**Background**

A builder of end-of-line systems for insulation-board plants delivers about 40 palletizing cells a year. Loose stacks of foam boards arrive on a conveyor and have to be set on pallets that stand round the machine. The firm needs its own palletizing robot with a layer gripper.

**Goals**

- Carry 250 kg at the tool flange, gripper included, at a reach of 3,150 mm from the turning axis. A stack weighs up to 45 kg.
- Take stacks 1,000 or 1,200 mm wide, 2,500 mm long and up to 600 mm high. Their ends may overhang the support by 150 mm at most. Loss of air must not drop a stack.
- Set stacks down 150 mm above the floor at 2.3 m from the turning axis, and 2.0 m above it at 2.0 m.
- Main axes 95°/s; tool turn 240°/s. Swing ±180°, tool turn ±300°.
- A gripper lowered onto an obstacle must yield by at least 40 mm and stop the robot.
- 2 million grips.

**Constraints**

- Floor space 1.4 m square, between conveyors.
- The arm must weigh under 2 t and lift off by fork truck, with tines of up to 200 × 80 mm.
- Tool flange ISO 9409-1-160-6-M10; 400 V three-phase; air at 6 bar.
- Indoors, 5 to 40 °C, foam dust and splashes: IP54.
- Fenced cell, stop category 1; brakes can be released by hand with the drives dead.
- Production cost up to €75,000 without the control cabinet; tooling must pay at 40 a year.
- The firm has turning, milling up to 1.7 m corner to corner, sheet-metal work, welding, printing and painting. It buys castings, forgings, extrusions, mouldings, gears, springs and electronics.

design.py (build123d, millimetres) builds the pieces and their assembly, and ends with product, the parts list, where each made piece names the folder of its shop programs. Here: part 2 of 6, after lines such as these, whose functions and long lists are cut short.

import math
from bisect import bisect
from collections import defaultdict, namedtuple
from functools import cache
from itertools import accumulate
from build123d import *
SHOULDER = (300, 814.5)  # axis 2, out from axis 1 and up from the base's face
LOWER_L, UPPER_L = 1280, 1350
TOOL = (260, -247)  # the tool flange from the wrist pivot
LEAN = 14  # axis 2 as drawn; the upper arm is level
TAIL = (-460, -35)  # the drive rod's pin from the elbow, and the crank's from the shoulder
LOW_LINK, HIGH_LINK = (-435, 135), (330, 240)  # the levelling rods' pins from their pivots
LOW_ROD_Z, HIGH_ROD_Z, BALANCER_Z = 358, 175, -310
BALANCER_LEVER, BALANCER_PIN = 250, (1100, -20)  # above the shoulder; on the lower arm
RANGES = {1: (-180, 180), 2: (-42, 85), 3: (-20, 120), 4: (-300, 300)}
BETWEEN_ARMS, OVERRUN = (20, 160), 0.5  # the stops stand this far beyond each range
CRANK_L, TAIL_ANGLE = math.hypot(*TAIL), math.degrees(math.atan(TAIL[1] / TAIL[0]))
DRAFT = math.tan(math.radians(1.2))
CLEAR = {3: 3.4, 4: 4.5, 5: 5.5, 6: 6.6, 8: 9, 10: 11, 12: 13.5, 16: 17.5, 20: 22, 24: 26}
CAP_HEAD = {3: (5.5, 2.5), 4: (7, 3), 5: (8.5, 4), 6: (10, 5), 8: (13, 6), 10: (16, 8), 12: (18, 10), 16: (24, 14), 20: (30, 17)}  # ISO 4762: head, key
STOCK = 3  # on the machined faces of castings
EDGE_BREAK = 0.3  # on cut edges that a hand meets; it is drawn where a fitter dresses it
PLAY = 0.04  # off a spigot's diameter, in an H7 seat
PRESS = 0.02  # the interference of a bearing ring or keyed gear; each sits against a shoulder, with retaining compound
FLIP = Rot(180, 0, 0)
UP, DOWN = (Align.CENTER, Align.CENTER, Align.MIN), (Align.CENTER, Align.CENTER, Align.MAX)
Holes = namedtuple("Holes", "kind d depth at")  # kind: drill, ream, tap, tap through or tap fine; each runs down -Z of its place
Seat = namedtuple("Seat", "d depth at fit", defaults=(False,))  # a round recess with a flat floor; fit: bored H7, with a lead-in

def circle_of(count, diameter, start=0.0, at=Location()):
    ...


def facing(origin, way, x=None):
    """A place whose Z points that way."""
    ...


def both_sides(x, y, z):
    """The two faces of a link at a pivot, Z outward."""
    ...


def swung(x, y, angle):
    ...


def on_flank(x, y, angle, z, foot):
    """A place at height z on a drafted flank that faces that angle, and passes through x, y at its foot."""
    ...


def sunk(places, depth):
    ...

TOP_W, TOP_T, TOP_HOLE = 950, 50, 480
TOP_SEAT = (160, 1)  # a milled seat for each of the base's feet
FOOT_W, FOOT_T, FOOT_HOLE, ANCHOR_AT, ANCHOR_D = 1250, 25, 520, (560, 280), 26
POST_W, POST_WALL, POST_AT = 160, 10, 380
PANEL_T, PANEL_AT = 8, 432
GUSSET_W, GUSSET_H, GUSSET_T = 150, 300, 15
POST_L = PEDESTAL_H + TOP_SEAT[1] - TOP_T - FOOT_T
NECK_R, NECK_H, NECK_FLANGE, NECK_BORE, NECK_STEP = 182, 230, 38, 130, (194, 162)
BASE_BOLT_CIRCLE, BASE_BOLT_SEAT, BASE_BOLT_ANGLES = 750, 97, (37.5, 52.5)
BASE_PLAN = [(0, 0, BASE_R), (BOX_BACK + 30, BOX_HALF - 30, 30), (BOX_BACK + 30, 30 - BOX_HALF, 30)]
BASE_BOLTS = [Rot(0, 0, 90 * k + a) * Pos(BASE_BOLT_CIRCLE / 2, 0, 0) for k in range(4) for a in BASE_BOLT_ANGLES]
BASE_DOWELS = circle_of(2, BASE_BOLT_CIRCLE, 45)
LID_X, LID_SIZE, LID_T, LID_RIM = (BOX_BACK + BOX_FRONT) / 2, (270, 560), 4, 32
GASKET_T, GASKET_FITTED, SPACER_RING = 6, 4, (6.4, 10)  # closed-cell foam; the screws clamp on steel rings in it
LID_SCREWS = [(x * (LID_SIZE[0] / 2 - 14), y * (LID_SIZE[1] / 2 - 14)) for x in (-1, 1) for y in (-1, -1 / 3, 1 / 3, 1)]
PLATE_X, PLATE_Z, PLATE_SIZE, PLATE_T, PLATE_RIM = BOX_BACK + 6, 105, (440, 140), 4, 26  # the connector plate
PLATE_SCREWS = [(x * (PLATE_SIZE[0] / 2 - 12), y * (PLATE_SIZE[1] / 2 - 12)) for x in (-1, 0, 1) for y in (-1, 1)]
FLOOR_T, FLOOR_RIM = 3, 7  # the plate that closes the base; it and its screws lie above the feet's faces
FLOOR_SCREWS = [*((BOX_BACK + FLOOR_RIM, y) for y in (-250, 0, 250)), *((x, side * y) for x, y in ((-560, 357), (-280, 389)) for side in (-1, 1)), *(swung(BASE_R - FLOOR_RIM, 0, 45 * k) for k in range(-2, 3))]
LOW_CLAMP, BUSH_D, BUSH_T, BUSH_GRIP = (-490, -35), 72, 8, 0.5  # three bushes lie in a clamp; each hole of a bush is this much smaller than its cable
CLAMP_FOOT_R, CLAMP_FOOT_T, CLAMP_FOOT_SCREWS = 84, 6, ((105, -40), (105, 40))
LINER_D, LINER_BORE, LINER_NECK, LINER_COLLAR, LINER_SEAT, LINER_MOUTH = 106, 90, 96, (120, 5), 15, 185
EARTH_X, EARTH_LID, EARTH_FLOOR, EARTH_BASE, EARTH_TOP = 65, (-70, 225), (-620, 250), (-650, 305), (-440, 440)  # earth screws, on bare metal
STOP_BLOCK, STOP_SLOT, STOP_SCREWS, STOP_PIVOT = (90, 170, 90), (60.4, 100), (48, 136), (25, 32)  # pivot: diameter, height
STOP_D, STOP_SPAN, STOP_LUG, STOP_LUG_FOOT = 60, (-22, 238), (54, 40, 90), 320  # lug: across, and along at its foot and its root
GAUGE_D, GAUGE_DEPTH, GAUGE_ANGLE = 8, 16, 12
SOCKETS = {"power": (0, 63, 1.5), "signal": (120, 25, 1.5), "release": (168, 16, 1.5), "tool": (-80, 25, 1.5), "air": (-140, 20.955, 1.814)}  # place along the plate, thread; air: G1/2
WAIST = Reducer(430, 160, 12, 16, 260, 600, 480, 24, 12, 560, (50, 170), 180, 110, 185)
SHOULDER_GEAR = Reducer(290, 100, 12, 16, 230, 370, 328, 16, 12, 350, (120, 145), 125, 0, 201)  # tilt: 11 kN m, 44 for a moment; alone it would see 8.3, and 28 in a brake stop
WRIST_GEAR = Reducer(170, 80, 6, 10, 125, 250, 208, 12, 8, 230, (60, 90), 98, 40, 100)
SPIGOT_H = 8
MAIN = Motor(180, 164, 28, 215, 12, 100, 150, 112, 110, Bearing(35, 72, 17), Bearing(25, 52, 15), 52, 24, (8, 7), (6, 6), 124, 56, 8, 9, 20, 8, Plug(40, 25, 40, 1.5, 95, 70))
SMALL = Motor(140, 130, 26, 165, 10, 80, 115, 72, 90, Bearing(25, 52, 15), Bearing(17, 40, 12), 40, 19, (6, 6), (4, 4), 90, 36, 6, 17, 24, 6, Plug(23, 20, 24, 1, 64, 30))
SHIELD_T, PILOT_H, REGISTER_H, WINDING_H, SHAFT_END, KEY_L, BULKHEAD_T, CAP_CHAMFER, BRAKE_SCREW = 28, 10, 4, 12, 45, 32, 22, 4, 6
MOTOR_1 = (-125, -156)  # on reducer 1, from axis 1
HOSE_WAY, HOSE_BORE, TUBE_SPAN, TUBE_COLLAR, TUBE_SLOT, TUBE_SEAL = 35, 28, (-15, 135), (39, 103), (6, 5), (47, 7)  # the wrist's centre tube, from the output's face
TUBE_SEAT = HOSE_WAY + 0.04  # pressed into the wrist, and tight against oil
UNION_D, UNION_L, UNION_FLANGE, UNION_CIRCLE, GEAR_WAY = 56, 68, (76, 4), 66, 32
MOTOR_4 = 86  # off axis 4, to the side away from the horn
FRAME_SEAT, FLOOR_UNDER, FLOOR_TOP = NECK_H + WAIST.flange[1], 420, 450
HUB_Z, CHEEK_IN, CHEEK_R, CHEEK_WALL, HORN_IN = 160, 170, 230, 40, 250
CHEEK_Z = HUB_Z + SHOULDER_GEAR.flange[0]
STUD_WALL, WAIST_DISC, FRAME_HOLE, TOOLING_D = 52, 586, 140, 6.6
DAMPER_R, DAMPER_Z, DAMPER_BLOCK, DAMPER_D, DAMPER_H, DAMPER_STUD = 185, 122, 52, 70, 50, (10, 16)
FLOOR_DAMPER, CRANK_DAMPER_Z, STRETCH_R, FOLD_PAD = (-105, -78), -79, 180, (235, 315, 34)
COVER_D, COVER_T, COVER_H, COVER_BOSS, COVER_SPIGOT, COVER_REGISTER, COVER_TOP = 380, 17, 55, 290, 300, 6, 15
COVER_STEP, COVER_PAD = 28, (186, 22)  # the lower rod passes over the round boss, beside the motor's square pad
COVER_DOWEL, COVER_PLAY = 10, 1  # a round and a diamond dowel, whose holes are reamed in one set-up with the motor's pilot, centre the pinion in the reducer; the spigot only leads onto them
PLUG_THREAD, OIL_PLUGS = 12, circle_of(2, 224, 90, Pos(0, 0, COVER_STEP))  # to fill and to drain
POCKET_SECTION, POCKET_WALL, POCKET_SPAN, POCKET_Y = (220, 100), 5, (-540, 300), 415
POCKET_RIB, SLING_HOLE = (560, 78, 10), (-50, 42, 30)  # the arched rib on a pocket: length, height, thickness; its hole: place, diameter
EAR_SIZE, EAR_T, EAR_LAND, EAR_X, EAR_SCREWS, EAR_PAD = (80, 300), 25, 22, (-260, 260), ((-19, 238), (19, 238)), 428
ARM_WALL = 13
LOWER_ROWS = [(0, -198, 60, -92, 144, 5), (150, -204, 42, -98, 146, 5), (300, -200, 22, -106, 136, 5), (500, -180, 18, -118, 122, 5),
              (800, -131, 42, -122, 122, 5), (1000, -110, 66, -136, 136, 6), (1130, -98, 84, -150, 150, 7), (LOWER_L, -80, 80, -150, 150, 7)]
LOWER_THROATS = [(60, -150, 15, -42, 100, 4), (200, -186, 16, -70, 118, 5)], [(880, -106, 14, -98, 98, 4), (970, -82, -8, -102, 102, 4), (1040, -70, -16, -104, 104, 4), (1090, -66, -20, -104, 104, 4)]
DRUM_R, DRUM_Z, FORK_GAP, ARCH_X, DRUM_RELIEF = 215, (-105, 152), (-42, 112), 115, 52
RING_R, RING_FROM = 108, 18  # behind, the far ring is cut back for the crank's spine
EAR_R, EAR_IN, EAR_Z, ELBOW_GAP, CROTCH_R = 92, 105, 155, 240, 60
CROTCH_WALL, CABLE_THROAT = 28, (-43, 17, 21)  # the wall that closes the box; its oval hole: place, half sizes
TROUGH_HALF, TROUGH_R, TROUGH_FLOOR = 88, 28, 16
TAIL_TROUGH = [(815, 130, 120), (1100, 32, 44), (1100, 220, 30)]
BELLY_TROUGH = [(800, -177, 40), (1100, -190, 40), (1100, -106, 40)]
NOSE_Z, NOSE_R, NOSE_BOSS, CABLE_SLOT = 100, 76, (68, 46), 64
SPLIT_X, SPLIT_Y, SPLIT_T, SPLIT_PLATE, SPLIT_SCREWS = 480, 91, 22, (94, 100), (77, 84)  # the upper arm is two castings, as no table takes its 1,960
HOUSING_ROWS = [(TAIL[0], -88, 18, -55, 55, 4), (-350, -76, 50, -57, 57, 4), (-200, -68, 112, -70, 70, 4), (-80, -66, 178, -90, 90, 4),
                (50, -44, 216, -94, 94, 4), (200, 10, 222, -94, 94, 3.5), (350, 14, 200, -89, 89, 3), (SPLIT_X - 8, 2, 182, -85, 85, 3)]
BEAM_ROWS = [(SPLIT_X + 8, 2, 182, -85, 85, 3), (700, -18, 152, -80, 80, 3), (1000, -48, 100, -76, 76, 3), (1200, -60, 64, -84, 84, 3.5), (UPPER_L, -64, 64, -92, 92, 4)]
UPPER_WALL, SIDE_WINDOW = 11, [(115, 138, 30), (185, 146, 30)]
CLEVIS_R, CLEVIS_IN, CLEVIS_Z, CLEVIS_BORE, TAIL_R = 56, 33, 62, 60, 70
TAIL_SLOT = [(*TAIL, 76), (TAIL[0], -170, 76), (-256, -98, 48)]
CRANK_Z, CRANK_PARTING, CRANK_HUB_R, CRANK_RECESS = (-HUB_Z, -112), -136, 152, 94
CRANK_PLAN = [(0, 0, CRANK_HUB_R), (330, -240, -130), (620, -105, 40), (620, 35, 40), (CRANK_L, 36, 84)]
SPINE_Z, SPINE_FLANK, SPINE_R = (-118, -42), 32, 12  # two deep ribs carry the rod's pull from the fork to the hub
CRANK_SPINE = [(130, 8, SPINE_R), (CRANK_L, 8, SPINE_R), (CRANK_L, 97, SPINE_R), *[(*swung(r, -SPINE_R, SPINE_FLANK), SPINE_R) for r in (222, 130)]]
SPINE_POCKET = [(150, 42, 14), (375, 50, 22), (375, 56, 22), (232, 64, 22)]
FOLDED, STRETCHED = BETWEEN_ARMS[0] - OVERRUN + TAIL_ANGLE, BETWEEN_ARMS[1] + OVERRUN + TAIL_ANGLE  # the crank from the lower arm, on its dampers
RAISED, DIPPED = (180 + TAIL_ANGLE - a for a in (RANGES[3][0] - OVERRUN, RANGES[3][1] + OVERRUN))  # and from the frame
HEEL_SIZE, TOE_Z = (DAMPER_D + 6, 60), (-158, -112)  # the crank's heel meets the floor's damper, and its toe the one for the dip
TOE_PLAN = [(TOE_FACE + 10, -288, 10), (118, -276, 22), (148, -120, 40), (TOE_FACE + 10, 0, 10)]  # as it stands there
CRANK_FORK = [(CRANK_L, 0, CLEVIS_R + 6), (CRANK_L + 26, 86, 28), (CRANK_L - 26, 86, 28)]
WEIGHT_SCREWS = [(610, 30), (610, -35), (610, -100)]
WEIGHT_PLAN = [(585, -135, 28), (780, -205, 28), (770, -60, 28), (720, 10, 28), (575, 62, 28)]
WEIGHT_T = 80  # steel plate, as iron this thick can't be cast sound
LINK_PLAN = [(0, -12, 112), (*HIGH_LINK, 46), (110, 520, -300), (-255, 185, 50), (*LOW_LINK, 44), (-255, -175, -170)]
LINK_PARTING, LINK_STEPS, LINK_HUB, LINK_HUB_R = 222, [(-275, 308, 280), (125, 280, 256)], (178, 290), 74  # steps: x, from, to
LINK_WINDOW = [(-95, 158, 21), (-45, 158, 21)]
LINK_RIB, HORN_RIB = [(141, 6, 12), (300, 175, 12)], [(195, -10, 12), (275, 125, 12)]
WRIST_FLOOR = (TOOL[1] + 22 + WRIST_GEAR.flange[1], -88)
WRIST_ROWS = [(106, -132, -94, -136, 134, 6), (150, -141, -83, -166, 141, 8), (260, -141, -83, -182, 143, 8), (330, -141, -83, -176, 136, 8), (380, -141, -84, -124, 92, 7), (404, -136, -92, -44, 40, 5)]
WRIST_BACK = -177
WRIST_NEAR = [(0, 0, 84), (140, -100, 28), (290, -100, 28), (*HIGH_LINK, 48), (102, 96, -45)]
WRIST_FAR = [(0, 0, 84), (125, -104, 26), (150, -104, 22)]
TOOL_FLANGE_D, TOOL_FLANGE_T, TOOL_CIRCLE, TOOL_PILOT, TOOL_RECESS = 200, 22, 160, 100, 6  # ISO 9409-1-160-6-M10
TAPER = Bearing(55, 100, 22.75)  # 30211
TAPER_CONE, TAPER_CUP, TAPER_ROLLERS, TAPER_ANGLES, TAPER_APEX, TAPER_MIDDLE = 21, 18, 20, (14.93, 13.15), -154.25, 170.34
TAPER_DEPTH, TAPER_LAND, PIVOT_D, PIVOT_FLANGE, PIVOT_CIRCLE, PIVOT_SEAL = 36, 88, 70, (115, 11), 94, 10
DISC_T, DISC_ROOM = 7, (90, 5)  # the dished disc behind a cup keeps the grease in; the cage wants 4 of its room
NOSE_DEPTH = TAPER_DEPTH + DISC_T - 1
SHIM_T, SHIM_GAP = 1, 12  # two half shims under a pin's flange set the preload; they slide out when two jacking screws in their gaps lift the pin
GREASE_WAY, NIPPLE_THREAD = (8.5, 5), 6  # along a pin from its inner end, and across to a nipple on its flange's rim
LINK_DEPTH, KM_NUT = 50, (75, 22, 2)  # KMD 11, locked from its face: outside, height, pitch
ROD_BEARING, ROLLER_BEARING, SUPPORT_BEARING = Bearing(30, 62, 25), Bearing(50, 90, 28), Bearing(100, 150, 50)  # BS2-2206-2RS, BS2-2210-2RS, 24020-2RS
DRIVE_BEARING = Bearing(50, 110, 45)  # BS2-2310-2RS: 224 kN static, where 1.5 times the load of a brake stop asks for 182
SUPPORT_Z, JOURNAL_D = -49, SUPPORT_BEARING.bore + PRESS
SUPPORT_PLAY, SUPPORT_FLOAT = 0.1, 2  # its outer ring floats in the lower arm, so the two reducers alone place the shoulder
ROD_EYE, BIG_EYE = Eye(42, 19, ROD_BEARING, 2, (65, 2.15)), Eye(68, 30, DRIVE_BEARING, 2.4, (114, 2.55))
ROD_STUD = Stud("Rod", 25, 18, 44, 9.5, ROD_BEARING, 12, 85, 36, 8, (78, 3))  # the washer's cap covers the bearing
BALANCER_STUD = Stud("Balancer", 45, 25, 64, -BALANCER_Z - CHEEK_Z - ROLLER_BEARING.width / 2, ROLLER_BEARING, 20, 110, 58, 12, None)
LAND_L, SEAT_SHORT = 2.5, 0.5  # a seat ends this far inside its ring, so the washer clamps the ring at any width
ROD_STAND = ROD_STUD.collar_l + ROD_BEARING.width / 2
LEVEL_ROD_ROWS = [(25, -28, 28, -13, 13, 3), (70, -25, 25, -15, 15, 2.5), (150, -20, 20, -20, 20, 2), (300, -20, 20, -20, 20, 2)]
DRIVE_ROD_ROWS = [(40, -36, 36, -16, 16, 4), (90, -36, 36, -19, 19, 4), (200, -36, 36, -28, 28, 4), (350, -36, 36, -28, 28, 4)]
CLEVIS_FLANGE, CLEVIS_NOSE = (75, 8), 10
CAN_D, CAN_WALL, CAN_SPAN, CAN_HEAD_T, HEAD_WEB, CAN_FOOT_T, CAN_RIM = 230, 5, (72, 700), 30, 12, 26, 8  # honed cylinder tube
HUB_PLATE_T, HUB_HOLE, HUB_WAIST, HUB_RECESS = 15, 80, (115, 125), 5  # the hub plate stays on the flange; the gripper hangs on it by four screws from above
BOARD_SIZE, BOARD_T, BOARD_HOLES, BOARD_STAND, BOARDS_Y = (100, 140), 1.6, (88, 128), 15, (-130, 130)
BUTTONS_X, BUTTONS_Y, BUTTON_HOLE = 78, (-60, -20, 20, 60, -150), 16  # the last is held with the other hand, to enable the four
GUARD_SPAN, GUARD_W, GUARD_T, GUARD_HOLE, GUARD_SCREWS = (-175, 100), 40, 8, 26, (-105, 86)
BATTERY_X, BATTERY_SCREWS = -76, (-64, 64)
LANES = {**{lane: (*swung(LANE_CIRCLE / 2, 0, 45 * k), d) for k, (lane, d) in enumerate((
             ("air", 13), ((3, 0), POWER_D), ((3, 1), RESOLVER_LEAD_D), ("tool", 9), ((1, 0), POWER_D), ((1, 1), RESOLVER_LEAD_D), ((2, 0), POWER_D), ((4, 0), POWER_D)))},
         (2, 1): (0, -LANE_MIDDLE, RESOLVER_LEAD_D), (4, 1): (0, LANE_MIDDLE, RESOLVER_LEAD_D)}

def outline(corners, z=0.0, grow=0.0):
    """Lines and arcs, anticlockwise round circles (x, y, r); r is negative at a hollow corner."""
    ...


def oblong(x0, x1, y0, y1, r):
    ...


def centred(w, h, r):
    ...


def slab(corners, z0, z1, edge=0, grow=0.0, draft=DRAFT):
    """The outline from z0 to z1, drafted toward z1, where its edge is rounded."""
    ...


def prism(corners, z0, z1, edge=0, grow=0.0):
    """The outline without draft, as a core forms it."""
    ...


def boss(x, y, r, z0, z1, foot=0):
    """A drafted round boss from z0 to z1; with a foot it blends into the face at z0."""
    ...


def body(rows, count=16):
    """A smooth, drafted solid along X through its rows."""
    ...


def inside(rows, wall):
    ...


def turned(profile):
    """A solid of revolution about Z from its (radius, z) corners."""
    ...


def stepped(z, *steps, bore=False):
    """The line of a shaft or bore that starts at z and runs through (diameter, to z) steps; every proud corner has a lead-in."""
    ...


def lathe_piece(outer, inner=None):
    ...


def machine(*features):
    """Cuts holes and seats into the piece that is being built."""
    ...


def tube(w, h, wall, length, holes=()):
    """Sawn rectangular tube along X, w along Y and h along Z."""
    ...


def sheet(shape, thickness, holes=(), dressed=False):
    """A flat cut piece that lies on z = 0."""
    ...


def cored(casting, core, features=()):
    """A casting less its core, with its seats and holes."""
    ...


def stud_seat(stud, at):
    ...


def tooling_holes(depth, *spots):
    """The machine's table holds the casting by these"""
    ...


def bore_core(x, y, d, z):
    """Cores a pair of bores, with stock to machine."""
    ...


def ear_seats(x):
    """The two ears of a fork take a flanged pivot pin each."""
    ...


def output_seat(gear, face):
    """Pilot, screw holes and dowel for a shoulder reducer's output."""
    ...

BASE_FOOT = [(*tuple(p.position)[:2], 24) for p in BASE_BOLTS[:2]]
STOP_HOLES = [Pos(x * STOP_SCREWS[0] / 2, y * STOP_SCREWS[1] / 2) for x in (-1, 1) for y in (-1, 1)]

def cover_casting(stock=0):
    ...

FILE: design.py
def cover_core():
    return turned([(0, -35), (COVER_SPIGOT / 2 - 16, -35), (COVER_SPIGOT / 2 - 15, 2), (COVER_BOSS / 2 - 17, COVER_STEP - COVER_TOP - 5), (COVER_BOSS / 2 - 22, COVER_STEP - COVER_TOP), (MAIN.pilot / 2 - 3, COVER_STEP - COVER_TOP),
                   (MAIN.pilot / 2 - 4, COVER_H + 25), (0, COVER_H + 25)])


COVER_DOWELS = circle_of(2, SHOULDER_GEAR.case_circle, 45)
COVER_FEATURES = [
    Seat(MAIN.pilot, COVER_H - COVER_STEP + COVER_TOP + 1, [Pos(0, 0, COVER_H)], True),
    Holes("drill", CLEAR[12], COVER_T + 4, circle_of(SHOULDER_GEAR.case_count, SHOULDER_GEAR.case_circle, 11.25, Pos(0, 0, COVER_T))),
    Holes("tap", 12, 20, circle_of(4, MAIN.circle, 45, Pos(0, 0, COVER_H))),
    Holes("tap fine", PLUG_THREAD, COVER_TOP + 1, OIL_PLUGS),
    Holes("ream", COVER_DOWEL, COVER_T + 4, sunk(COVER_DOWELS, -COVER_T)),
]


@cache
def make_shoulder_cover():
    return cored(cover_casting(), cover_core(), COVER_FEATURES)


@cache
def lower_arm_casting(stock=0):
    with BuildPart() as arm:
        for z in DRUM_Z:
            add(slab([(0, 0, DRUM_R)], 0, z, 14))
        add(boss(0, 0, SHOULDER_GEAR.output / 2, DRUM_Z[1] - 10, HUB_Z + stock))
        for way in (1, -1):
            add(boss(LOWER_L, 0, EAR_R, 0, way * (EAR_Z + stock)))
        add(boss(*BALANCER_PIN, 56, -110, -CHEEK_Z - stock))
        add(slab(oblong(*FOLD_PAD[:2], -10, FOLD_PAD[2], 8), 0, CRANK_DAMPER_Z - DAMPER_D / 2 + 7, 4))
        add(body(LOWER_ROWS))
    return arm.part


def elbow_gap(grow=0):
    with BuildPart() as gap:
        with BuildSketch(Plane.XZ):
            with Locations((LOWER_L, 0)):
                RectangleRounded(2 * (ELBOW_GAP + grow), 2 * (EAR_IN + grow), CROTCH_R + grow)
        extrude(amount=DRUM_R, both=True)
    return gap.part


def lower_arm_hollow():
    with BuildPart() as hollow:
        add(body([*LOWER_THROATS[0], *inside(LOWER_ROWS[2:5], ARM_WALL), *LOWER_THROATS[1]]))
        for trough in (TAIL_TROUGH, BELLY_TROUGH):
            add(prism(trough, -160, 160, grow=TROUGH_FLOOR), mode=Mode.SUBTRACT)
        add(elbow_gap(CROTCH_WALL), mode=Mode.SUBTRACT)
        with BuildSketch(Plane.YZ.offset(LOWER_L - ELBOW_GAP + 5)):
            with Locations((CABLE_THROAT[0], 0)):
                Ellipse(*CABLE_THROAT[1:])
        extrude(amount=-CROTCH_WALL - 15)
    return hollow.part


@cache
def lower_arm_core():
    reach = DAMPER_BLOCK / 2 + DAMPER_H
    turns = ((-1, RANGES[2][0] - OVERRUN - 90), (1, RANGES[2][1] + OVERRUN - 90))
    ends = [[swung(way * reach, -r, angle) for r in (0, 300)] for way, angle in turns]
    notch = DAMPER_Z - DAMPER_D / 2 - 4
    with BuildPart() as core:
        with BuildSketch(Plane.XZ):  # the arch between the two rings
            with Locations((ARCH_X - 200, sum(FORK_GAP) / 2)):
                SlotOverall(400, FORK_GAP[1] - FORK_GAP[0])
        extrude(amount=DRUM_R + 40, both=True)
        add(elbow_gap())
        add(prism(oblong(30, 178, -152, 72, 26), FORK_GAP[0] - 5, FORK_GAP[1] + 5, 14))
        add(bore_core(LOWER_L, 0, PIVOT_D, EAR_Z))
        add(prism([(0, 0, SHOULDER_GEAR.spigot / 2 - STOCK)], 0, HUB_Z + 30))
        add(prism([(*BALANCER_PIN, 18)], STUD_WALL - CHEEK_Z, -60, 8))
        add(prism(oblong(-60, 260, DRUM_RELIEF, 280, 20), FORK_GAP[0] + 2, FORK_GAP[1] - 2, 12))  # the drive rod swings in here
        for trough in (TAIL_TROUGH, BELLY_TROUGH):
            add(prism(trough, -TROUGH_HALF, TROUGH_HALF, TROUGH_R))
        for way, angle in turns:  # a block behind each end of the notch
            with Locations(Rot(0, 0, angle)):
                add(prism(oblong(*sorted((way * (reach - 10), way * (reach + 45))), -DRUM_R, DAMPER_D / 2 + 6 - DAMPER_R, 8), notch + 4, FORK_GAP[1] + 10), mode=Mode.SUBTRACT)
        with BuildSketch(Plane.XY.offset(notch)):  # the ends of this notch meet the frame's dampers
            Polygon((0, 0), *ends[0], (-330, 120), (-330, -300), *ends[1][::-1], align=None)
            Circle(DAMPER_R - DAMPER_D / 2 - 4, mode=Mode.SUBTRACT)
        extrude(amount=HUB_Z + 10 - notch)
        with BuildSketch(Plane.XY.offset(DRUM_Z[0] - 30)):  # and the end of this one the crank's
            Polygon((0, 0), *[swung(DRUM_R + 35, 0, RING_FROM + 45 * k) for k in range(4)], *[swung(r, DAMPER_H, STRETCHED + SPINE_FLANK) for r in (DRUM_R + 50, 0)], align=None)
            Circle(RING_R, mode=Mode.SUBTRACT)
        extrude(amount=FORK_GAP[0] - DRUM_Z[0] + 40)
        add(prism([(0, 0, SUPPORT_BEARING.outside / 2 - 8)], DRUM_Z[0] - 30, 0))
        add(lower_arm_hollow())
    return core.part


LOWER_FEATURES = [
    *output_seat(SHOULDER_GEAR, Pos(0, 0, HUB_Z)),
    Seat(SUPPORT_BEARING.outside + SUPPORT_PLAY, SUPPORT_Z + SUPPORT_FLOAT - DRUM_Z[0], [Pos(0, 0, DRUM_Z[0]) * FLIP], True),
    *ear_seats(LOWER_L),
    *stud_seat(BALANCER_STUD, Pos(*BALANCER_PIN, -CHEEK_Z) * FLIP),
    tooling_holes(48, *[(x, y, z) for x, y, *sides in ((330, -90, 136, -110), (530, -80, 123, -120), (730, -60, 123, -123), (950, -44, 133, -133)) for z in sides]),
    Holes("ream", GAUGE_D, GAUGE_DEPTH, [on_flank(*swung(DRUM_R, 0, GAUGE_ANGLE + LEAN - 90), GAUGE_ANGLE + LEAN - 90, DAMPER_Z + 2, 0)]),
]


@cache
def make_lower_arm():
    return cored(lower_arm_casting(), lower_arm_core(), LOWER_FEATURES)


def split_flange(x0, x1, stock):
    """The flange between the upper arm's castings; its face is at x1."""
    way = math.copysign(1, x1 - x0)
    with BuildPart() as flange:
        for side in (1, -1):
            add(slab(oblong(*sorted((x0, x1 + way * (stock + 12))), SPLIT_Y - SPLIT_PLATE[0], SPLIT_Y + SPLIT_PLATE[0], 9), 0, side * SPLIT_PLATE[1], 6))
        edge = [(0, -150), (0, 150)] if not stock else [(stock + 1 - abs(z) * DRAFT, z) for z in (-150, 0, 150)]
        with BuildSketch(Plane.XZ.offset(-SPLIT_Y)):
            Polygon(*[(x1 + way * x, z) for x, z in (*edge, (40, 150), (40, -150))][::-round(way)], align=None)
        extrude(amount=150, both=True, mode=Mode.SUBTRACT)
    return flange.part


def nose_core(x):
    """Leaves a boss for each taper roller bearing."""
    with Locations(*both_sides(x, 0, NOSE_BOSS[1])):
        Cylinder(NOSE_BOSS[0], 80, align=UP, mode=Mode.SUBTRACT)
    add(prism([(x, 0, TAPER_LAND / 2)], -NOSE_Z - 30, NOSE_Z + 30))


SPLIT_FACES = [facing((SPLIT_X, SPLIT_Y, 0), (way, 0, 0), (0, 1, 0)) for way in (1, -1)]
SPLIT_HOLES = [Pos(x * SPLIT_SCREWS[0], y * SPLIT_SCREWS[1]) for x in (-1, 1) for y in (-1, 1)]
SPLIT_DOWELS = [Pos(x * (SPLIT_SCREWS[0] + 2), 0) for x in (-1, 1)]


@cache
def arm_housing_casting(stock=0):
    with BuildPart() as arm:
        for way in (1, -1):
            add(boss(0, 0, NOSE_R + 6, 0, way * (NOSE_Z + stock)))
            add(boss(*TAIL, TAIL_R, 0, way * (CLEVIS_Z + stock)))
        add(split_flange(SPLIT_X - SPLIT_T - 6, SPLIT_X, stock))
        add(body(HOUSING_ROWS))
    return arm.part


@cache
def arm_housing_core():
    with BuildPart() as core:
        add(body([(-400, -58, 14, -28, 28, 3), (-330, -60, 44, -44, 44, 3), *inside(HOUSING_ROWS[2:7], UPPER_WALL), (SPLIT_X - 35, 24, 164, -68, 68, 2.5), (SPLIT_X + 40, 30, 152, -61, 61, 2)]))
        nose_core(0)
        add(prism(oblong(-180, 170, -130, 60, 30), -CABLE_SLOT / 2, CABLE_SLOT / 2, 10))
        add(prism(SIDE_WINDOW, 0, NOSE_Z + 25))
        add(prism(TAIL_SLOT, -CLEVIS_IN, CLEVIS_IN, 6))
        add(bore_core(*TAIL, CLEVIS_BORE, CLEVIS_Z))
    return core.part


HOUSING_FEATURES = [
    Seat(TAPER.outside - PRESS, NOSE_DEPTH, both_sides(0, 0, NOSE_Z), True),
    Seat(CLEVIS_BORE, CLEVIS_Z - CLEVIS_IN + 1, both_sides(*TAIL, CLEVIS_Z), True),
    Holes("tap through", 16, SPLIT_T + 10, [SPLIT_FACES[0] * p for p in SPLIT_HOLES]),
    Holes("ream", 10, 16, [SPLIT_FACES[0] * p for p in SPLIT_DOWELS]),
    tooling_holes(20, (-150, 35, 81), (330, 110, 92), (-150, 35, -81), (330, 110, -92)),
]


@cache
def make_arm_housing():
    return cored(arm_housing_casting(), arm_housing_core(), HOUSING_FEATURES)


@cache
def arm_beam_casting(stock=0):
    with BuildPart() as beam:
        for way in (1, -1):
            add(boss(UPPER_L, 0, NOSE_R, 0, way * (NOSE_Z + stock)))
        add(split_flange(SPLIT_X + SPLIT_T + STOCK + 1, SPLIT_X, stock))
        add(body(BEAM_ROWS))
    return beam.part


@cache
def arm_beam_core():
    with BuildPart() as core:
        add(body([(SPLIT_X - 40, 30, 152, -61, 61, 2), (SPLIT_X + 40, 20, 160, -68, 68, 2.5), *inside(BEAM_ROWS[1:4], UPPER_WALL), (UPPER_L - 10, -50, 50, -70, 70, 3.5)]))
        nose_core(UPPER_L)
        add(prism(oblong(UPPER_L - 120, UPPER_L + 110, -38, 120, 20), -CABLE_SLOT / 2, CABLE_SLOT / 2, 10))
    return core.part


BEAM_FEATURES = [
    Seat(TAPER.outside - PRESS, NOSE_DEPTH, both_sides(UPPER_L, 0, NOSE_Z), True),
    Holes("drill", CLEAR[16], SPLIT_T + 2, [SPLIT_FACES[1] * p for p in SPLIT_HOLES]),
    Holes("ream", 10, 16, [SPLIT_FACES[1] * p for p in SPLIT_DOWELS]),
    tooling_holes(20, (620, 76, 84), (1120, 17, 82), (620, 76, -84), (1120, 17, -82)),
]


HEAD_FLAT, FLAT_CUTTER = (SPLIT_SCREWS[0] - CAP_HEAD[16][0] / 2, SPLIT_SCREWS[1] - CAP_HEAD[16][0] / 2 - 1), 20


@cache
def make_arm_beam():
    with BuildPart() as beam:
        add(cored(arm_beam_casting(), arm_beam_core(), BEAM_FEATURES))
        with Locations(*[Pos(SPLIT_X + SPLIT_T + FLAT_CUTTER / 2, SPLIT_Y + y * (HEAD_FLAT[0] + 25), z * (HEAD_FLAT[1] + 25)) for y in (-1, 1) for z in (-1, 1)]):  # a milled flat under each screw's head
            add(prism([(0, -25, FLAT_CUTTER / 2), (0, 25, FLAT_CUTTER / 2)], -25, 25), mode=Mode.SUBTRACT)
    return beam.part


@cache
def crank_casting(stock=0):
    shoulder = SUPPORT_Z - SUPPORT_BEARING.width
    with BuildPart() as crank:
        add(slab(CRANK_PLAN, CRANK_PARTING, CRANK_Z[0] + 4, 8))
        add(slab(CRANK_PLAN, CRANK_PARTING, CRANK_Z[1] - 4, 8))
        add(boss(0, 0, CRANK_HUB_R - 10, CRANK_PARTING, CRANK_Z[0] - stock))
        add(slab([(0, 0, CRANK_HUB_R - 10)], CRANK_PARTING, DRUM_Z[0] - 3, 3))
        add(boss(0, 0, SUPPORT_BEARING.bore / 2 + 7, DRUM_Z[0] - 3, SUPPORT_Z - 1 + stock if stock else shoulder, 6))
        if not stock:
            add(lathe_piece(stepped(shoulder - 2, (JOURNAL_D, SUPPORT_Z - 1))))
        for z, way in zip(CRANK_Z, (-1, 1)):
            add(slab([(*WEIGHT_SCREWS[0], 32), (*WEIGHT_SCREWS[-1], 32)], CRANK_PARTING, z + way * stock))
        add(slab(CRANK_FORK, CRANK_PARTING, CLEVIS_Z + stock, grow=-1))
        add(slab(CRANK_SPINE, *SPINE_Z, 5))
        with Locations(Rot(0, 0, -FOLDED)):
            add(slab(oblong(*FOLD_PAD[:2], FOLD_SEAT, FOLD_SEAT + 68, 8), *SPINE_Z, 5))
        with Locations(Rot(0, 0, -RAISED) * Pos(FLOOR_DAMPER[0] - SHOULDER[0], FLOOR_TOP + DAMPER_H - SHOULDER[1] + HEEL_SIZE[1] / 2 - 1)):
            for z in (CRANK_Z[0] + 4, SPINE_Z[1]):
                add(slab(centred(*HEEL_SIZE, 6), CRANK_PARTING, z, 5))
        with Locations(Rot(0, 0, -DIPPED)):
            for z in TOE_Z:
                add(slab(TOE_PLAN, CRANK_PARTING, z, 3))
        add(slab(SPINE_POCKET, SPINE_Z[1] + 1, CRANK_Z[1] - 4, 8, draft=2 * DRAFT), mode=Mode.SUBTRACT)
        add(slab([(0, 0, SUPPORT_BEARING.bore / 2 - 20)], SUPPORT_Z + 10, CRANK_Z[1] - 4, 8, draft=3 * DRAFT), mode=Mode.SUBTRACT)
    return crank.part


@cache
def crank_core():
    with BuildPart() as core:
        add(prism(oblong(CRANK_L - 120, CRANK_L + 100, -110, BIG_EYE.r + 4, 20), -CLEVIS_IN, CLEVIS_IN, 6))
        add(bore_core(CRANK_L, 0, CLEVIS_BORE, CLEVIS_Z))
        add(prism([(CRANK_L, 0, CRANK_RECESS / 2 - 3)], CRANK_Z[0] - 30, -CLEVIS_Z - 3))
    return core.part


FOLD_SEAT = FOLD_PAD[2] + DAMPER_H - 2
CRANK_DAMPERS = [on_flank(*swung(sum(FOLD_PAD[:2]) / 2, FOLD_SEAT, -FOLDED), -FOLDED - 90, CRANK_DAMPER_Z, SPINE_Z[0]),
                 on_flank(*swung(STRETCH_R, 0, SPINE_FLANK), SPINE_FLANK + 90, CRANK_DAMPER_Z, SPINE_Z[0])]
CRANK_FEATURES = [
    *output_seat(SHOULDER_GEAR, Pos(0, 0, CRANK_Z[0]) * FLIP),
    Seat(CRANK_RECESS, -CRANK_Z[0] - 4 - CLEVIS_Z, [Pos(CRANK_L, 0, CRANK_Z[0] + 4) * FLIP]),
    Seat(CLEVIS_BORE, CLEVIS_Z - CLEVIS_IN + 1, both_sides(CRANK_L, 0, CLEVIS_Z), True),
    Holes("drill", CLEAR[16], CRANK_Z[1] - CRANK_Z[0] + 4, [Pos(x, y, CRANK_Z[0]) * FLIP for x, y in WEIGHT_SCREWS]),
    Holes("tap", DAMPER_STUD[0], DAMPER_STUD[1] + 2, CRANK_DAMPERS),
    Holes("ream", GAUGE_D, GAUGE_DEPTH, [on_flank(*swung(CRANK_HUB_R, 0, GAUGE_ANGLE - TAIL_ANGLE - 180), GAUGE_ANGLE - TAIL_ANGLE - 180, CRANK_PARTING + 6, CRANK_PARTING)]),
    tooling_holes(44, *[(x, y, CRANK_Z[0] + 4) for x, y in ((200, -85), (390, -85), (225, 55), (370, 53))]),
]


@cache
def make_crank():
    return cored(crank_casting(), crank_core(), CRANK_FEATURES)

@cache
def link_casting(stock=0):
    with BuildPart() as link:
        add(slab(LINK_PLAN, LINK_PARTING, LINK_STEPS[0][1], 8))
        for x, high, low in LINK_STEPS:  # it steps out toward the lower rod
            add(slab(oblong(x, 700, -400, 500, 30), high + 2, low, 8, draft=8 * DRAFT), mode=Mode.SUBTRACT)
        add(boss(0, 0, LINK_HUB_R, LINK_PARTING, LINK_HUB[0] - stock, 8))
        add(boss(0, 0, LINK_HUB_R - 8, LINK_STEPS[0][2], LINK_HUB[1] + stock, 6))
        add(boss(*LOW_LINK, 34, LINK_STEPS[0][1], LOW_ROD_Z - ROD_STAND + stock))
        add(boss(*HIGH_LINK, 36, LINK_PARTING, HIGH_ROD_Z + ROD_STAND - stock, 6))
        add(boss(*HIGH_LINK, 34, LINK_STEPS[1][2], LINK_STEPS[1][2] + 10, 5))
        add(slab(LINK_RIB, LINK_STEPS[1][2] - 2, LINK_STEPS[1][2] + 12, 6))
        add(slab(LINK_WINDOW, LINK_STEPS[0][2] + 5, LINK_PARTING, draft=3 * DRAFT), mode=Mode.SUBTRACT)
        add(slab([(*HIGH_LINK, 20)], LINK_STEPS[1][2] + 12, HIGH_ROD_Z + ROD_STAND + STUD_WALL, 5, draft=3 * DRAFT), mode=Mode.SUBTRACT)
    return link.part


@cache
def link_core():
    with BuildPart() as core:
        add(prism([(0, 0, TAPER_LAND / 2 - 1)], LINK_HUB[0] - 30, LINK_HUB[1] + 30))
        for corners, floor in LINK_POCKETS:
            add(prism(corners, LINK_PARTING - 60, floor, 7))
    return core.part


LINK_POCKETS = [([(-118, -5, 25), (-148, 178, 20), (-235, 185, 26), (-235, 70, 26)], 264), ([(10, 125, 24), (84, 100, 22), (84, 175, 22), (10, 175, 24)], 264),
                ([(*LOW_LINK, 24), (-304, 98, 18), (-304, 184, 18)], LOW_ROD_Z - ROD_STAND - STUD_WALL)]
LINK_FEATURES = [
    Seat(TAPER.outside - PRESS, TAPER_DEPTH, [Pos(0, 0, LINK_HUB[0]) * FLIP], True),
    Seat(TAPER.outside - PRESS, LINK_DEPTH, [Pos(0, 0, LINK_HUB[1])], True),
    *stud_seat(ROD_STUD, Pos(*LOW_LINK, LOW_ROD_Z - ROD_STAND)),
    *stud_seat(ROD_STUD, Pos(*HIGH_LINK, HIGH_ROD_Z + ROD_STAND) * FLIP),
]


@cache
def make_link():
    return cored(link_casting(), link_core(), LINK_FEATURES)


WRIST_UNDER = facing((TOOL[0], WRIST_FLOOR[0], 0), (0, -1, 0), (1, 0, 0))
WRIST_MOTOR = facing((TOOL[0], WRIST_FLOOR[1], -MOTOR_4), (0, 1, 0), (1, 0, 0))
WRIST_CASE_SCREWS = circle_of(WRIST_GEAR.case_count, WRIST_GEAR.case_circle)
WRIST_FILL = facing((TOOL[0] + 70, WRIST_FLOOR[1] + 3, 30), (0, 1, 0))


@cache
def wrist_casting(stock=0):
    with BuildPart() as wrist:
        add(slab(WRIST_NEAR, 0, EAR_Z - 6, 12))
        add(slab(WRIST_FAR, 0, 6 - EAR_Z, 12))
        for way in (1, -1):
            add(boss(0, 0, PIVOT_FLANGE[0] / 2 + 4, way * (EAR_Z - 20), way * (EAR_Z + stock)))
        add(slab(HORN_RIB, EAR_Z - 12, EAR_Z, 5))
        add(boss(*HIGH_LINK, 30, EAR_Z - 20, HIGH_ROD_Z - ROD_STAND + stock))
        ends = oblong(WRIST_ROWS[0][0] + 1, WRIST_ROWS[-1][0] - 1, -200, 0, 5)
        add(body(WRIST_ROWS) & (slab(ends, 0, 200) + slab(ends, 0, WRIST_BACK)))
    return wrist.part


@cache
def wrist_core():
    with BuildPart() as core:
        add(prism([(0, 0, 125), (-10, -130, 70), (75, -174, 26), (115, -99, -14), (420, -65, 20), (420, 310, 20), (100, 310, 20)], -EAR_IN, EAR_IN, 10))
        add(bore_core(0, 0, PIVOT_D, EAR_Z))
        with Locations(WRIST_UNDER):
            add(prism([(0, 0, WRIST_GEAR.case / 2)], STOCK, 40))
            add(prism([(0, 0, WRIST_GEAR.pilot / 2 - STOCK)], WRIST_GEAR.flange[1] - WRIST_GEAR.height - 4, 10))
            add(prism([(0, 0, HOSE_WAY / 2 - STOCK)], -70, 10))
    return core.part


WRIST_FEATURES = [
    *ear_seats(0),
    *stud_seat(ROD_STUD, Pos(*HIGH_LINK, HIGH_ROD_Z - ROD_STAND)),
    Seat(WRIST_GEAR.case + 6, 10, [WRIST_UNDER * Pos(0, 0, 10)]),
    Seat(WRIST_GEAR.pilot, WRIST_GEAR.height - WRIST_GEAR.flange[1] + 1, [WRIST_UNDER], True),
    Holes("tap", 8, 18, [WRIST_UNDER * p for p in WRIST_CASE_SCREWS]),
    Seat(TUBE_COLLAR[0] + 5, 2, sunk([WRIST_UNDER], TUBE_COLLAR[1] - WRIST_GEAR.flange[1] - 2)),
    Seat(HOSE_WAY, 40, sunk([WRIST_UNDER], TUBE_COLLAR[1] - WRIST_GEAR.flange[1]), True),
    Seat(SMALL.pilot, PILOT_H + 1, [WRIST_MOTOR], True),
    Seat(GEAR_WAY, 40, [WRIST_MOTOR]),
    Holes("tap", 10, 20, circle_of(4, SMALL.circle, 45, WRIST_MOTOR)),
    tooling_holes(47, (135, -20, 150), (305, 165, 150)),
    Holes("drill", TOOLING_D, 60, [facing((x, -83, side * z), (0, 1, 0)) for x, z in ((128, 70), (386, 52)) for side in (-1, 1)]),
    Holes("tap fine", PLUG_THREAD, 40, [WRIST_FILL]),
    Holes("ream", GAUGE_D, GAUGE_DEPTH, [Pos(TOOL[0], -108, EAR_Z - 6)]),
]
WRIST_MOTOR_PAD = SMALL.flange + 8


@cache
def make_wrist():
    with BuildPart() as wrist:
        add(cored(wrist_casting(), wrist_core()))
        with BuildSketch(Plane(WRIST_MOTOR)):
            RectangleRounded(WRIST_MOTOR_PAD, WRIST_MOTOR_PAD, 10)
        extrude(amount=12, mode=Mode.SUBTRACT)
        machine(*WRIST_FEATURES)
    return wrist.part


def eye_seats(eye, *xs):
    """Each bearing lies between a shoulder and a circlip or snap ring."""
    faces = [Pos(x, 0, eye.half) for x in xs]
    return [Seat(eye.bearing.outside - 8, 2 * eye.half + 1, faces), Seat(eye.bearing.outside - PRESS, eye.half + eye.bearing.width / 2, faces, True)]


def clip_grooves(eye, *xs):
    with Locations(*[(x, 0, eye.bearing.width / 2) for x in xs]):
        Cylinder(eye.groove[0] / 2, eye.groove[1], align=UP, mode=Mode.SUBTRACT)


@cache
def rod_casting(eye, length, stock=0):
    rows = LEVEL_ROD_ROWS if eye == ROD_EYE else DRIVE_ROD_ROWS
    with BuildPart() as rod:
        for x in (0, length):
            for way in (1, -1):
                add(boss(x, 0, eye.r, 0, way * (eye.half + stock)))
        add(body([*rows, *[(length - x, *rest) for x, *rest in rows[::-1]]], 36))
    return rod.part


def rod_tooling(length):
    return tooling_holes(44, (110, 0, 22), (length - 110, 0, 22))


@cache
def rod(eye, length):
    with BuildPart() as part:
        add(rod_casting(eye, length))
        machine(*eye_seats(eye, 0, length), rod_tooling(length))
        clip_grooves(eye, 0, length)
    return part.part


def make_drive_rod():
    return rod(BIG_EYE, LOWER_L)


def make_lower_rod():
    return rod(ROD_EYE, LOWER_L)


def make_upper_rod():
    return rod(ROD_EYE, UPPER_L)


# ================================================================ pedestal, covers and fork pockets
def pedestal_top_face():
    with BuildSketch() as face:
        RectangleRounded(TOP_W, TOP_W, 10)
        Circle(TOP_HOLE / 2, mode=Mode.SUBTRACT)
    return face.sketch


TOP_SEATS = Seat(*TOP_SEAT, circle_of(4, BASE_BOLT_CIRCLE - 6, 45, Pos(0, 0, TOP_T)))
TOP_HOLES = [Holes("tap through", 24, TOP_T + 1, [Pos(0, 0, TOP_T) * p for p in BASE_BOLTS]), Holes("ream", 20, 26, [Pos(0, 0, TOP_T) * p for p in BASE_DOWELS]), Holes("tap", 8, 18, [Pos(*EARTH_TOP, TOP_T)])]


def make_pedestal_top():
    return sheet(pedestal_top_face(), TOP_T, [TOP_SEATS, *TOP_HOLES])


def stop_slot_face():
    return Face(outline(centred(*STOP_SLOT, 11)))


STOP_BLOCK_HOLES = [Holes("drill", CLEAR[16], STOP_BLOCK[2] + 1, sunk(STOP_HOLES, -STOP_BLOCK[2])), Holes("ream", STOP_PIVOT[0], STOP_BLOCK[0] + 1, [facing((STOP_BLOCK[0] / 2, 0, STOP_PIVOT[1]), (1, 0, 0))])]
STOP_PIN_HOLES = [Holes("drill", STOP_PIVOT[0] + 0.25, STOP_D + 1, [facing((STOP_D / 2, 0, 0), (1, 0, 0))])]
STOP_EDGE = Vector(STOP_SLOT[1] / 2, STOP_BLOCK[2] - STOP_PIVOT[1])  # from the pivot to the edge that the pin leans on
STOP_TILT = math.degrees(math.atan2(STOP_EDGE.X, STOP_EDGE.Y) - math.asin(STOP_D / 2 / STOP_EDGE.length))


def make_stop_block():
    with BuildPart() as block:
        Box(*STOP_BLOCK, align=UP)
        extrude(stop_slot_face(), amount=STOP_BLOCK[2], both=True, mode=Mode.SUBTRACT)
        machine(*STOP_BLOCK_HOLES)
    return block.part


def make_stop_pin():
    with BuildPart() as pin:
        with Locations((0, 0, STOP_SPAN[0])):
            Cylinder(STOP_D / 2, STOP_SPAN[1] - STOP_SPAN[0], align=UP)
        machine(*STOP_PIN_HOLES)
    return pin.part


def pedestal_foot_face():
    with BuildSketch() as face:
        RectangleRounded(FOOT_W, FOOT_W, 40)
        RectangleRounded(FOOT_HOLE, FOOT_HOLE, 60, mode=Mode.SUBTRACT)
        with PolarLocations(0, 4):
            with Locations(ANCHOR_AT, (ANCHOR_AT[0], -ANCHOR_AT[1])):
                Circle(ANCHOR_D / 2, mode=Mode.SUBTRACT)
    return face.sketch


def make_pedestal_foot():
    return sheet(pedestal_foot_face(), FOOT_T)


POST_HOLES = [Holes("drill", 10, POST_WALL + 2, [Pos(POST_L / 2 - 60, 0, POST_W / 2)])]  # vent for welding


def make_pedestal_post():
    return tube(POST_W, POST_W, POST_WALL, POST_L, POST_HOLES)


def pedestal_panel_face():
    with BuildSketch() as face:
        Rectangle(2 * POST_AT - POST_W, POST_L)
    return face.sketch


def make_pedestal_panel():
    return sheet(pedestal_panel_face(), PANEL_T)


def gusset_face(wide, high, land):
    with BuildSketch() as face:
        Polygon((0, land), (land, 0), (wide, 0), (wide, land), (land, high), (0, high), align=None)
    return face.sketch


def make_pedestal_gusset():
    return sheet(gusset_face(GUSSET_W, GUSSET_H, GUSSET_T), GUSSET_T, dressed=True)


BOARD_STUDS = [(x * BOARD_HOLES[0] / 2, y * BOARD_HOLES[1] / 2) for x in (-1, 1) for y in (-1, 1)]


def box_lid_face():
    with BuildSketch() as face:
        RectangleRounded(*LID_SIZE, 12)
        with Locations(*LID_SCREWS):
            Circle(CLEAR[6] / 2, mode=Mode.SUBTRACT)
        with Locations(*[(x, at + y) for at in BOARDS_Y for x, y in BOARD_STUDS], *[(BATTERY_X, y) for y in BATTERY_SCREWS]):
            Circle(CLEAR[3] / 2, mode=Mode.SUBTRACT)
        with Locations(*[(BUTTONS_X, y) for y in BUTTONS_Y]):
            Circle(BUTTON_HOLE / 2 + 0.1, mode=Mode.SUBTRACT)
        with Locations(*[(BUTTONS_X, y) for y in GUARD_SCREWS]):
            Circle(CLEAR[5] / 2, mode=Mode.SUBTRACT)
        with Locations(EARTH_LID):
            Circle(CLEAR[8] / 2, mode=Mode.SUBTRACT)
    return face.sketch


def make_box_lid():
    return sheet(box_lid_face(), LID_T)


def button_guard_face():
    """Each button lies 8 deep in it, where only a fingertip reaches."""
    with BuildSketch() as face:
        add(Face(outline(oblong(-GUARD_W / 2, GUARD_W / 2, *GUARD_SPAN, 10))))
        with Locations(*[(0, y) for y in BUTTONS_Y]):
            Circle(GUARD_HOLE / 2, mode=Mode.SUBTRACT)
    return face.sketch


GUARD_HOLES = [Holes("tap through", 5, GUARD_T + 1, [Pos(0, y, GUARD_T) for y in GUARD_SCREWS])]


def make_button_guard():
    return sheet(button_guard_face(), GUARD_T, GUARD_HOLES)


def lid_gasket_face():
    with BuildSketch() as face:
        RectangleRounded(*LID_SIZE, 12)
        RectangleRounded(LID_SIZE[0] - 2 * LID_RIM, LID_SIZE[1] - 2 * LID_RIM, 12, mode=Mode.SUBTRACT)
        with Locations(*LID_SCREWS):
            Circle(SPACER_RING[1] / 2 + 0.1, mode=Mode.SUBTRACT)
    return face.sketch


def make_lid_gasket():
    return sheet(lid_gasket_face(), GASKET_T)


def plate_gasket_face():
    with BuildSketch() as face:
        RectangleRounded(*PLATE_SIZE, 8)
        RectangleRounded(PLATE_SIZE[0] - 2 * PLATE_RIM, PLATE_SIZE[1] - 2 * PLATE_RIM, 10, mode=Mode.SUBTRACT)
        with Locations(*PLATE_SCREWS):
            Circle(SPACER_RING[1] / 2 + 0.1, mode=Mode.SUBTRACT)
    return face.sketch


def make_plate_gasket():
    return sheet(plate_gasket_face(), GASKET_T)


def floor_plate_face():
    with BuildSketch() as face:
        add(Face(outline(BASE_PLAN)))
        with PolarLocations(0, 4):
            add(Face(outline(BASE_FOOT, grow=2)), mode=Mode.SUBTRACT)
        with Locations(*FLOOR_SCREWS):
            Circle(CLEAR[6] / 2, mode=Mode.SUBTRACT)
        with Locations(EARTH_FLOOR):
            Circle(CLEAR[8] / 2, mode=Mode.SUBTRACT)
    return face.sketch


def make_floor_plate():
    return sheet(floor_plate_face(), FLOOR_T, dressed=True)


def harness_bush_face():
    """A clamp squeezes it onto the cables, at each end of the length that axis 1 twists. The knife cuts from its rim to the holes are not drawn"""
    with BuildSketch() as face:
        Circle(BUSH_D / 2)
        for x, y, d in LANES.values():
            with Locations((x, y)):
                Circle((d - BUSH_GRIP) / 2, mode=Mode.SUBTRACT)
    return face.sketch


def make_harness_bush():
    return sheet(harness_bush_face(), BUSH_T)


def clamp_foot_face():
    with BuildSketch() as face:
        add(Face(outline([(0, 0, CLAMP_FOOT_R), *[(x, y, 14) for x, y in CLAMP_FOOT_SCREWS]])))
        Circle(LINER_NECK / 2 + 0.5, mode=Mode.SUBTRACT)
        with Locations(MOTOR_1):  # motor 1 lifts out past it
            RectangleRounded(MAIN.flange + 6, MAIN.flange + 6, 8, mode=Mode.SUBTRACT)
        with Locations(*CLAMP_FOOT_SCREWS):
            Circle(CLEAR[8] / 2, mode=Mode.SUBTRACT)
    return face.sketch


def make_clamp_foot():
    return sheet(clamp_foot_face(), CLAMP_FOOT_T)


def connector_plate_face():
    with BuildSketch() as face:
        RectangleRounded(*PLATE_SIZE, 8)
        with Locations(*PLATE_SCREWS):
            Circle(CLEAR[6] / 2, mode=Mode.SUBTRACT)
        with Locations((EARTH_X, 0)):
            Circle(CLEAR[8] / 2, mode=Mode.SUBTRACT)
        for x, d, _ in SOCKETS.values():
            with Locations((x, 0)):
                Circle(d / 2 + 0.2, mode=Mode.SUBTRACT)
    return face.sketch


def make_connector_plate():
    return sheet(connector_plate_face(), PLATE_T)


def board():
    with BuildPart() as part:
        with BuildSketch():
            Rectangle(*BOARD_SIZE)
            with Locations(*BOARD_STUDS):
                Circle(1.6, mode=Mode.SUBTRACT)
        extrude(amount=BOARD_T)
    return part.part


def make_measurement_board():
    return board()


def make_brake_board():
    return board()


def make_fork_pocket():
    with BuildPart() as pocket:
        add(tube(*POCKET_SECTION, POCKET_WALL, POCKET_SPAN[1] - POCKET_SPAN[0]))
        chamfer(pocket.faces().filter_by(Plane.YZ).edges(), EDGE_BREAK)
    return pocket.part


def pocket_rib_face():
    half, high, end = POCKET_RIB[0] / 2, POCKET_RIB[1], POCKET_RIB[2]
    with BuildSketch() as face:
        with BuildLine():
            Polyline((-half, end), (-half, 0), (half, 0), (half, end))
            ThreePointArc((half, end), (0, high), (-half, end))
        make_face()
        with Locations(SLING_HOLE[:2]):
            Circle(SLING_HOLE[2] / 2, mode=Mode.SUBTRACT)
    return face.sketch


def make_pocket_rib():
    return sheet(pocket_rib_face(), POCKET_RIB[2])


def counterweight_face():
    return Face(outline(WEIGHT_PLAN))


WEIGHT_HOLES = [Holes("tap", 16, 36, [Pos(x, y) * FLIP for x, y in WEIGHT_SCREWS])]


def make_counterweight():
    return sheet(counterweight_face(), WEIGHT_T, WEIGHT_HOLES, dressed=True)


def pocket_ear_face():
    inner = EAR_SCREWS[0][1] - EAR_LAND
    with BuildSketch() as face:
        with Locations((0, inner + EAR_SIZE[1] / 2)):
            RectangleRounded(*EAR_SIZE, 20)
    return face.sketch


EAR_HOLES = [Holes("drill", CLEAR[16], EAR_T + 1, [Pos(x, y, EAR_T) for x, y in EAR_SCREWS])]


def make_pocket_ear():
    return sheet(pocket_ear_face(), EAR_T, EAR_HOLES)


def pivot_shim_face():
    with BuildSketch() as face:
        Circle(PIVOT_FLANGE[0] / 2)
        Circle(PIVOT_D / 2 + 0.3, mode=Mode.SUBTRACT)
        split(bisect_by=Plane.XZ.offset(-SHIM_GAP / 2), keep=Keep.BOTTOM)
        with PolarLocations(PIVOT_CIRCLE / 2, 4, 45):
            Circle(CLEAR[10] / 2, mode=Mode.SUBTRACT)
    return face.sketch


def make_pivot_shim():
    """A pair is picked from 0.5 to 1.5, in steps of 0.05."""
    return sheet(pivot_shim_face(), SHIM_T)


# ================================================================ turned pieces: an outer line and a bore along Z
NOSE_GAP = EAR_Z - NOSE_Z + NOSE_DEPTH - DISC_T - TAPER.width  # from an ear's face to the bearing's cone
CONE_SEAT = TAPER.bore + PRESS
NOSE_SEAT = TAPER.bore - PLAY  # no anvil reaches the cones in the upper arm: their pins slide in with a medium retaining compound, and no press works through the rollers
PIVOT_SPAN = (-NOSE_GAP - TAPER_CONE, SHIM_T + PIVOT_FLANGE[1])
PIVOT_STEPS = [(NOSE_SEAT, -NOSE_GAP), (PIVOT_D - PLAY, SHIM_T), (PIVOT_FLANGE[0], PIVOT_SPAN[1])]
LINK_CONE = LINK_HUB[0] + TAPER_DEPTH - TAPER.width - EAR_Z
LINK_NUT = LINK_HUB[1] - LINK_DEPTH + TAPER.width - EAR_Z
NIPPLE_AT = facing((0, PIVOT_FLANGE[0] / 2, SHIM_T + PIVOT_FLANGE[1] / 2), (0, 1, 0), (1, 0, 0))
PIVOT_HOLES = [
    Holes("drill", CLEAR[10], PIVOT_FLANGE[1] + 2, circle_of(4, PIVOT_CIRCLE, 45, Pos(0, 0, PIVOT_SPAN[1]))),
    Holes("tap through", 10, PIVOT_FLANGE[1] + 2, circle_of(2, PIVOT_CIRCLE, 0, Pos(0, 0, PIVOT_SPAN[1]))),  # for the jacking screws
    Holes("drill blind", GREASE_WAY[0], NIPPLE_AT.position.Z - PIVOT_SPAN[0], [Pos(0, 0, PIVOT_SPAN[0]) * FLIP]),
    Holes("drill blind", GREASE_WAY[1], PIVOT_FLANGE[0] / 2, [NIPPLE_AT]),
    Holes("tap", NIPPLE_THREAD, 8, [NIPPLE_AT]),
]
GREASE_DISC, DISC_RECESS = (stepped(0, (TAPER.outside - 0.4, DISC_T)), None), Seat(*DISC_ROOM, [Pos(0, 0, DISC_T)])
PIVOT_PIN = stepped(PIVOT_SPAN[0], *PIVOT_STEPS), None
LINK_PIN = stepped(PIVOT_SPAN[0], *PIVOT_STEPS, (PIVOT_D - PLAY, LINK_CONE), (CONE_SEAT, LINK_NUT - 4), (TAPER.bore - 3, LINK_NUT), (TAPER.bore, LINK_NUT + KM_NUT[1] + 1)), None


def drilled(lines, holes=()):
    with BuildPart() as part:
        add(lathe_piece(*lines))
        machine(*holes)
    return part.part


def make_pivot_pin():
    return drilled(PIVOT_PIN, PIVOT_HOLES)


def make_link_pin():
    return drilled(LINK_PIN, PIVOT_HOLES)


def make_grease_disc():
    return drilled(GREASE_DISC, [DISC_RECESS])


def stud_lines(s):
    end = s.collar_l + s.bearing.width - SEAT_SHORT
    return (stepped(-s.spigot_l, (s.spigot - PLAY, 0), (s.collar, s.collar_l - LAND_L), (s.land, s.collar_l), (s.bearing.bore, end)),
            stepped(-s.spigot_l, (CLEAR[s.screw], end), bore=True))


def washer_top(s):
    return s.washer + (s.cap[1] if s.cap else 0)


def washer_lines(s):
    steps = [(s.land, s.washer), *([(s.cap[0], washer_top(s))] if s.cap else [])]
    return stepped(0, *steps), stepped(0, (CLEAR[s.screw], washer_top(s)), bore=True)


def make_rod_washer():
    return drilled(washer_lines(ROD_STUD))


def make_balancer_washer():
    return drilled(washer_lines(BALANCER_STUD))


def make_rod_pin():
    return drilled(stud_lines(ROD_STUD))


def make_balancer_pin():
    return drilled(stud_lines(BALANCER_STUD))


CLEVIS_CHEEK = DRIVE_BEARING.width / 2
CLEVIS_PIN = stepped(-CLEVIS_CHEEK - CLEVIS_NOSE, (DRIVE_BEARING.bore + PRESS, CLEVIS_CHEEK), (CLEVIS_BORE - PLAY, CLEVIS_Z), (CLEVIS_FLANGE[0], CLEVIS_Z + CLEVIS_FLANGE[1])), None
CLEVIS_PIN_HOLES = [Holes("tap", 16, 34, [Pos(0, 0, -CLEVIS_CHEEK - CLEVIS_NOSE) * FLIP])]
CLEVIS_SLEEVE = (stepped(-CLEVIS_Z - CLEVIS_FLANGE[1], (CLEVIS_FLANGE[0], -CLEVIS_Z), (CLEVIS_BORE - PLAY, -CLEVIS_CHEEK)),
                 stepped(-CLEVIS_Z - CLEVIS_FLANGE[1], (26, -CLEVIS_Z + 9), (CLEAR[16], -CLEVIS_CHEEK - CLEVIS_NOSE - 2), (DRIVE_BEARING.bore + PRESS + 2 * PLAY, -CLEVIS_CHEEK), bore=True))


def make_clevis_pin():
    return drilled(CLEVIS_PIN, CLEVIS_PIN_HOLES)


def make_clevis_sleeve():
    return drilled(CLEVIS_SLEEVE)


TOOL_FLANGE = stepped(0, (TOOL_FLANGE_D, TOOL_FLANGE_T)), stepped(0, (TOOL_PILOT, TOOL_RECESS), (WRIST_GEAR.hollow, TOOL_FLANGE_T - SPIGOT_H - 1), (WRIST_GEAR.spigot, TOOL_FLANGE_T), bore=True)
TOOL_SCREWS, TOOL_DOWELS = circle_of(6, TOOL_CIRCLE, 0, FLIP), circle_of(1, TOOL_CIRCLE, 90, FLIP)
OUTPUT_SCREWS, UNION_SCREWS = circle_of(WRIST_GEAR.out_count, WRIST_GEAR.out_circle, 15, FLIP), circle_of(3, UNION_CIRCLE, 0, Pos(0, 0, TOOL_RECESS) * FLIP)
TOOL_FLANGE_FEATURES = [
    Seat(18, 11, OUTPUT_SCREWS),
    Holes("drill", CLEAR[10], TOOL_FLANGE_T + 1, OUTPUT_SCREWS),
    Holes("tap through", 10, TOOL_FLANGE_T + 1, TOOL_SCREWS),
    Holes("ream", 10, TOOL_FLANGE_T + 1, TOOL_DOWELS),
    Holes("ream", 8, 12, circle_of(1, WRIST_GEAR.out_circle, -45, Pos(0, 0, TOOL_FLANGE_T))),
    Holes("tap through", 4, 8, UNION_SCREWS),
    Holes("ream", GAUGE_D, 10, [facing((0, -TOOL_FLANGE_D / 2, TOOL_FLANGE_T / 2), (0, -1, 0))]),
]


def make_tool_flange():
    return drilled(TOOL_FLANGE, TOOL_FLANGE_FEATURES)


CENTRE_TUBE = stepped(TUBE_SPAN[0], (HOSE_WAY, TUBE_COLLAR[1] - 4), TUBE_COLLAR, (TUBE_SEAT, TUBE_SPAN[1])), stepped(TUBE_SPAN[0], (HOSE_BORE, TUBE_SPAN[1]), bore=True)
CENTRING_RING = stepped(-HUB_RECESS, (TOOL_PILOT - PLAY, TOOL_RECESS - 0.2)), stepped(-HUB_RECESS, (HUB_HOLE, TOOL_RECESS - 0.2), bore=True)


def make_centre_tube():
    """It parts the gear room of axis 4 from the hoses' way; the slot holds the rotary union's shaft still."""
    with BuildPart() as part:
        add(lathe_piece(*CENTRE_TUBE))
        with Locations((0, 0, TUBE_SPAN[0])):
            Box(2 * HOSE_WAY, TUBE_SLOT[0], TUBE_SLOT[1], align=UP, mode=Mode.SUBTRACT)
    return part.part


def make_centring_ring():
    return drilled(CENTRING_RING)


WAIST_TOP, LINER_TOP = NECK_H + WAIST.height, FLOOR_TOP + CLAMP_FOOT_T - 0.5
CABLE_LINER = (stepped(LINER_MOUTH, (LINER_D, WAIST_TOP - LINER_SEAT), (WAIST.hollow - 0.4, WAIST_TOP), (LINER_COLLAR[0], WAIST_TOP + LINER_COLLAR[1]), (LINER_D, FLOOR_TOP - 0.2), (LINER_NECK, LINER_TOP)),
               [(LINER_BORE / 2 + 6, LINER_MOUTH), (LINER_BORE / 2 + 2, LINER_MOUTH + 4), (LINER_BORE / 2, LINER_MOUTH + 14), (LINER_BORE / 2, LINER_TOP)])


def make_cable_liner():
    """It keeps the harness off every edge of axis 1's bore, and lies between reducer 1 and the clamp's foot. Its heights are the base's"""
    return drilled(CABLE_LINER)


# ================================================================ balancer
CAN_BORE, CAN_TUBE = CAN_D - 2 * CAN_WALL, (CAN_SPAN[0] + CAN_RIM, CAN_SPAN[1] - CAN_RIM)
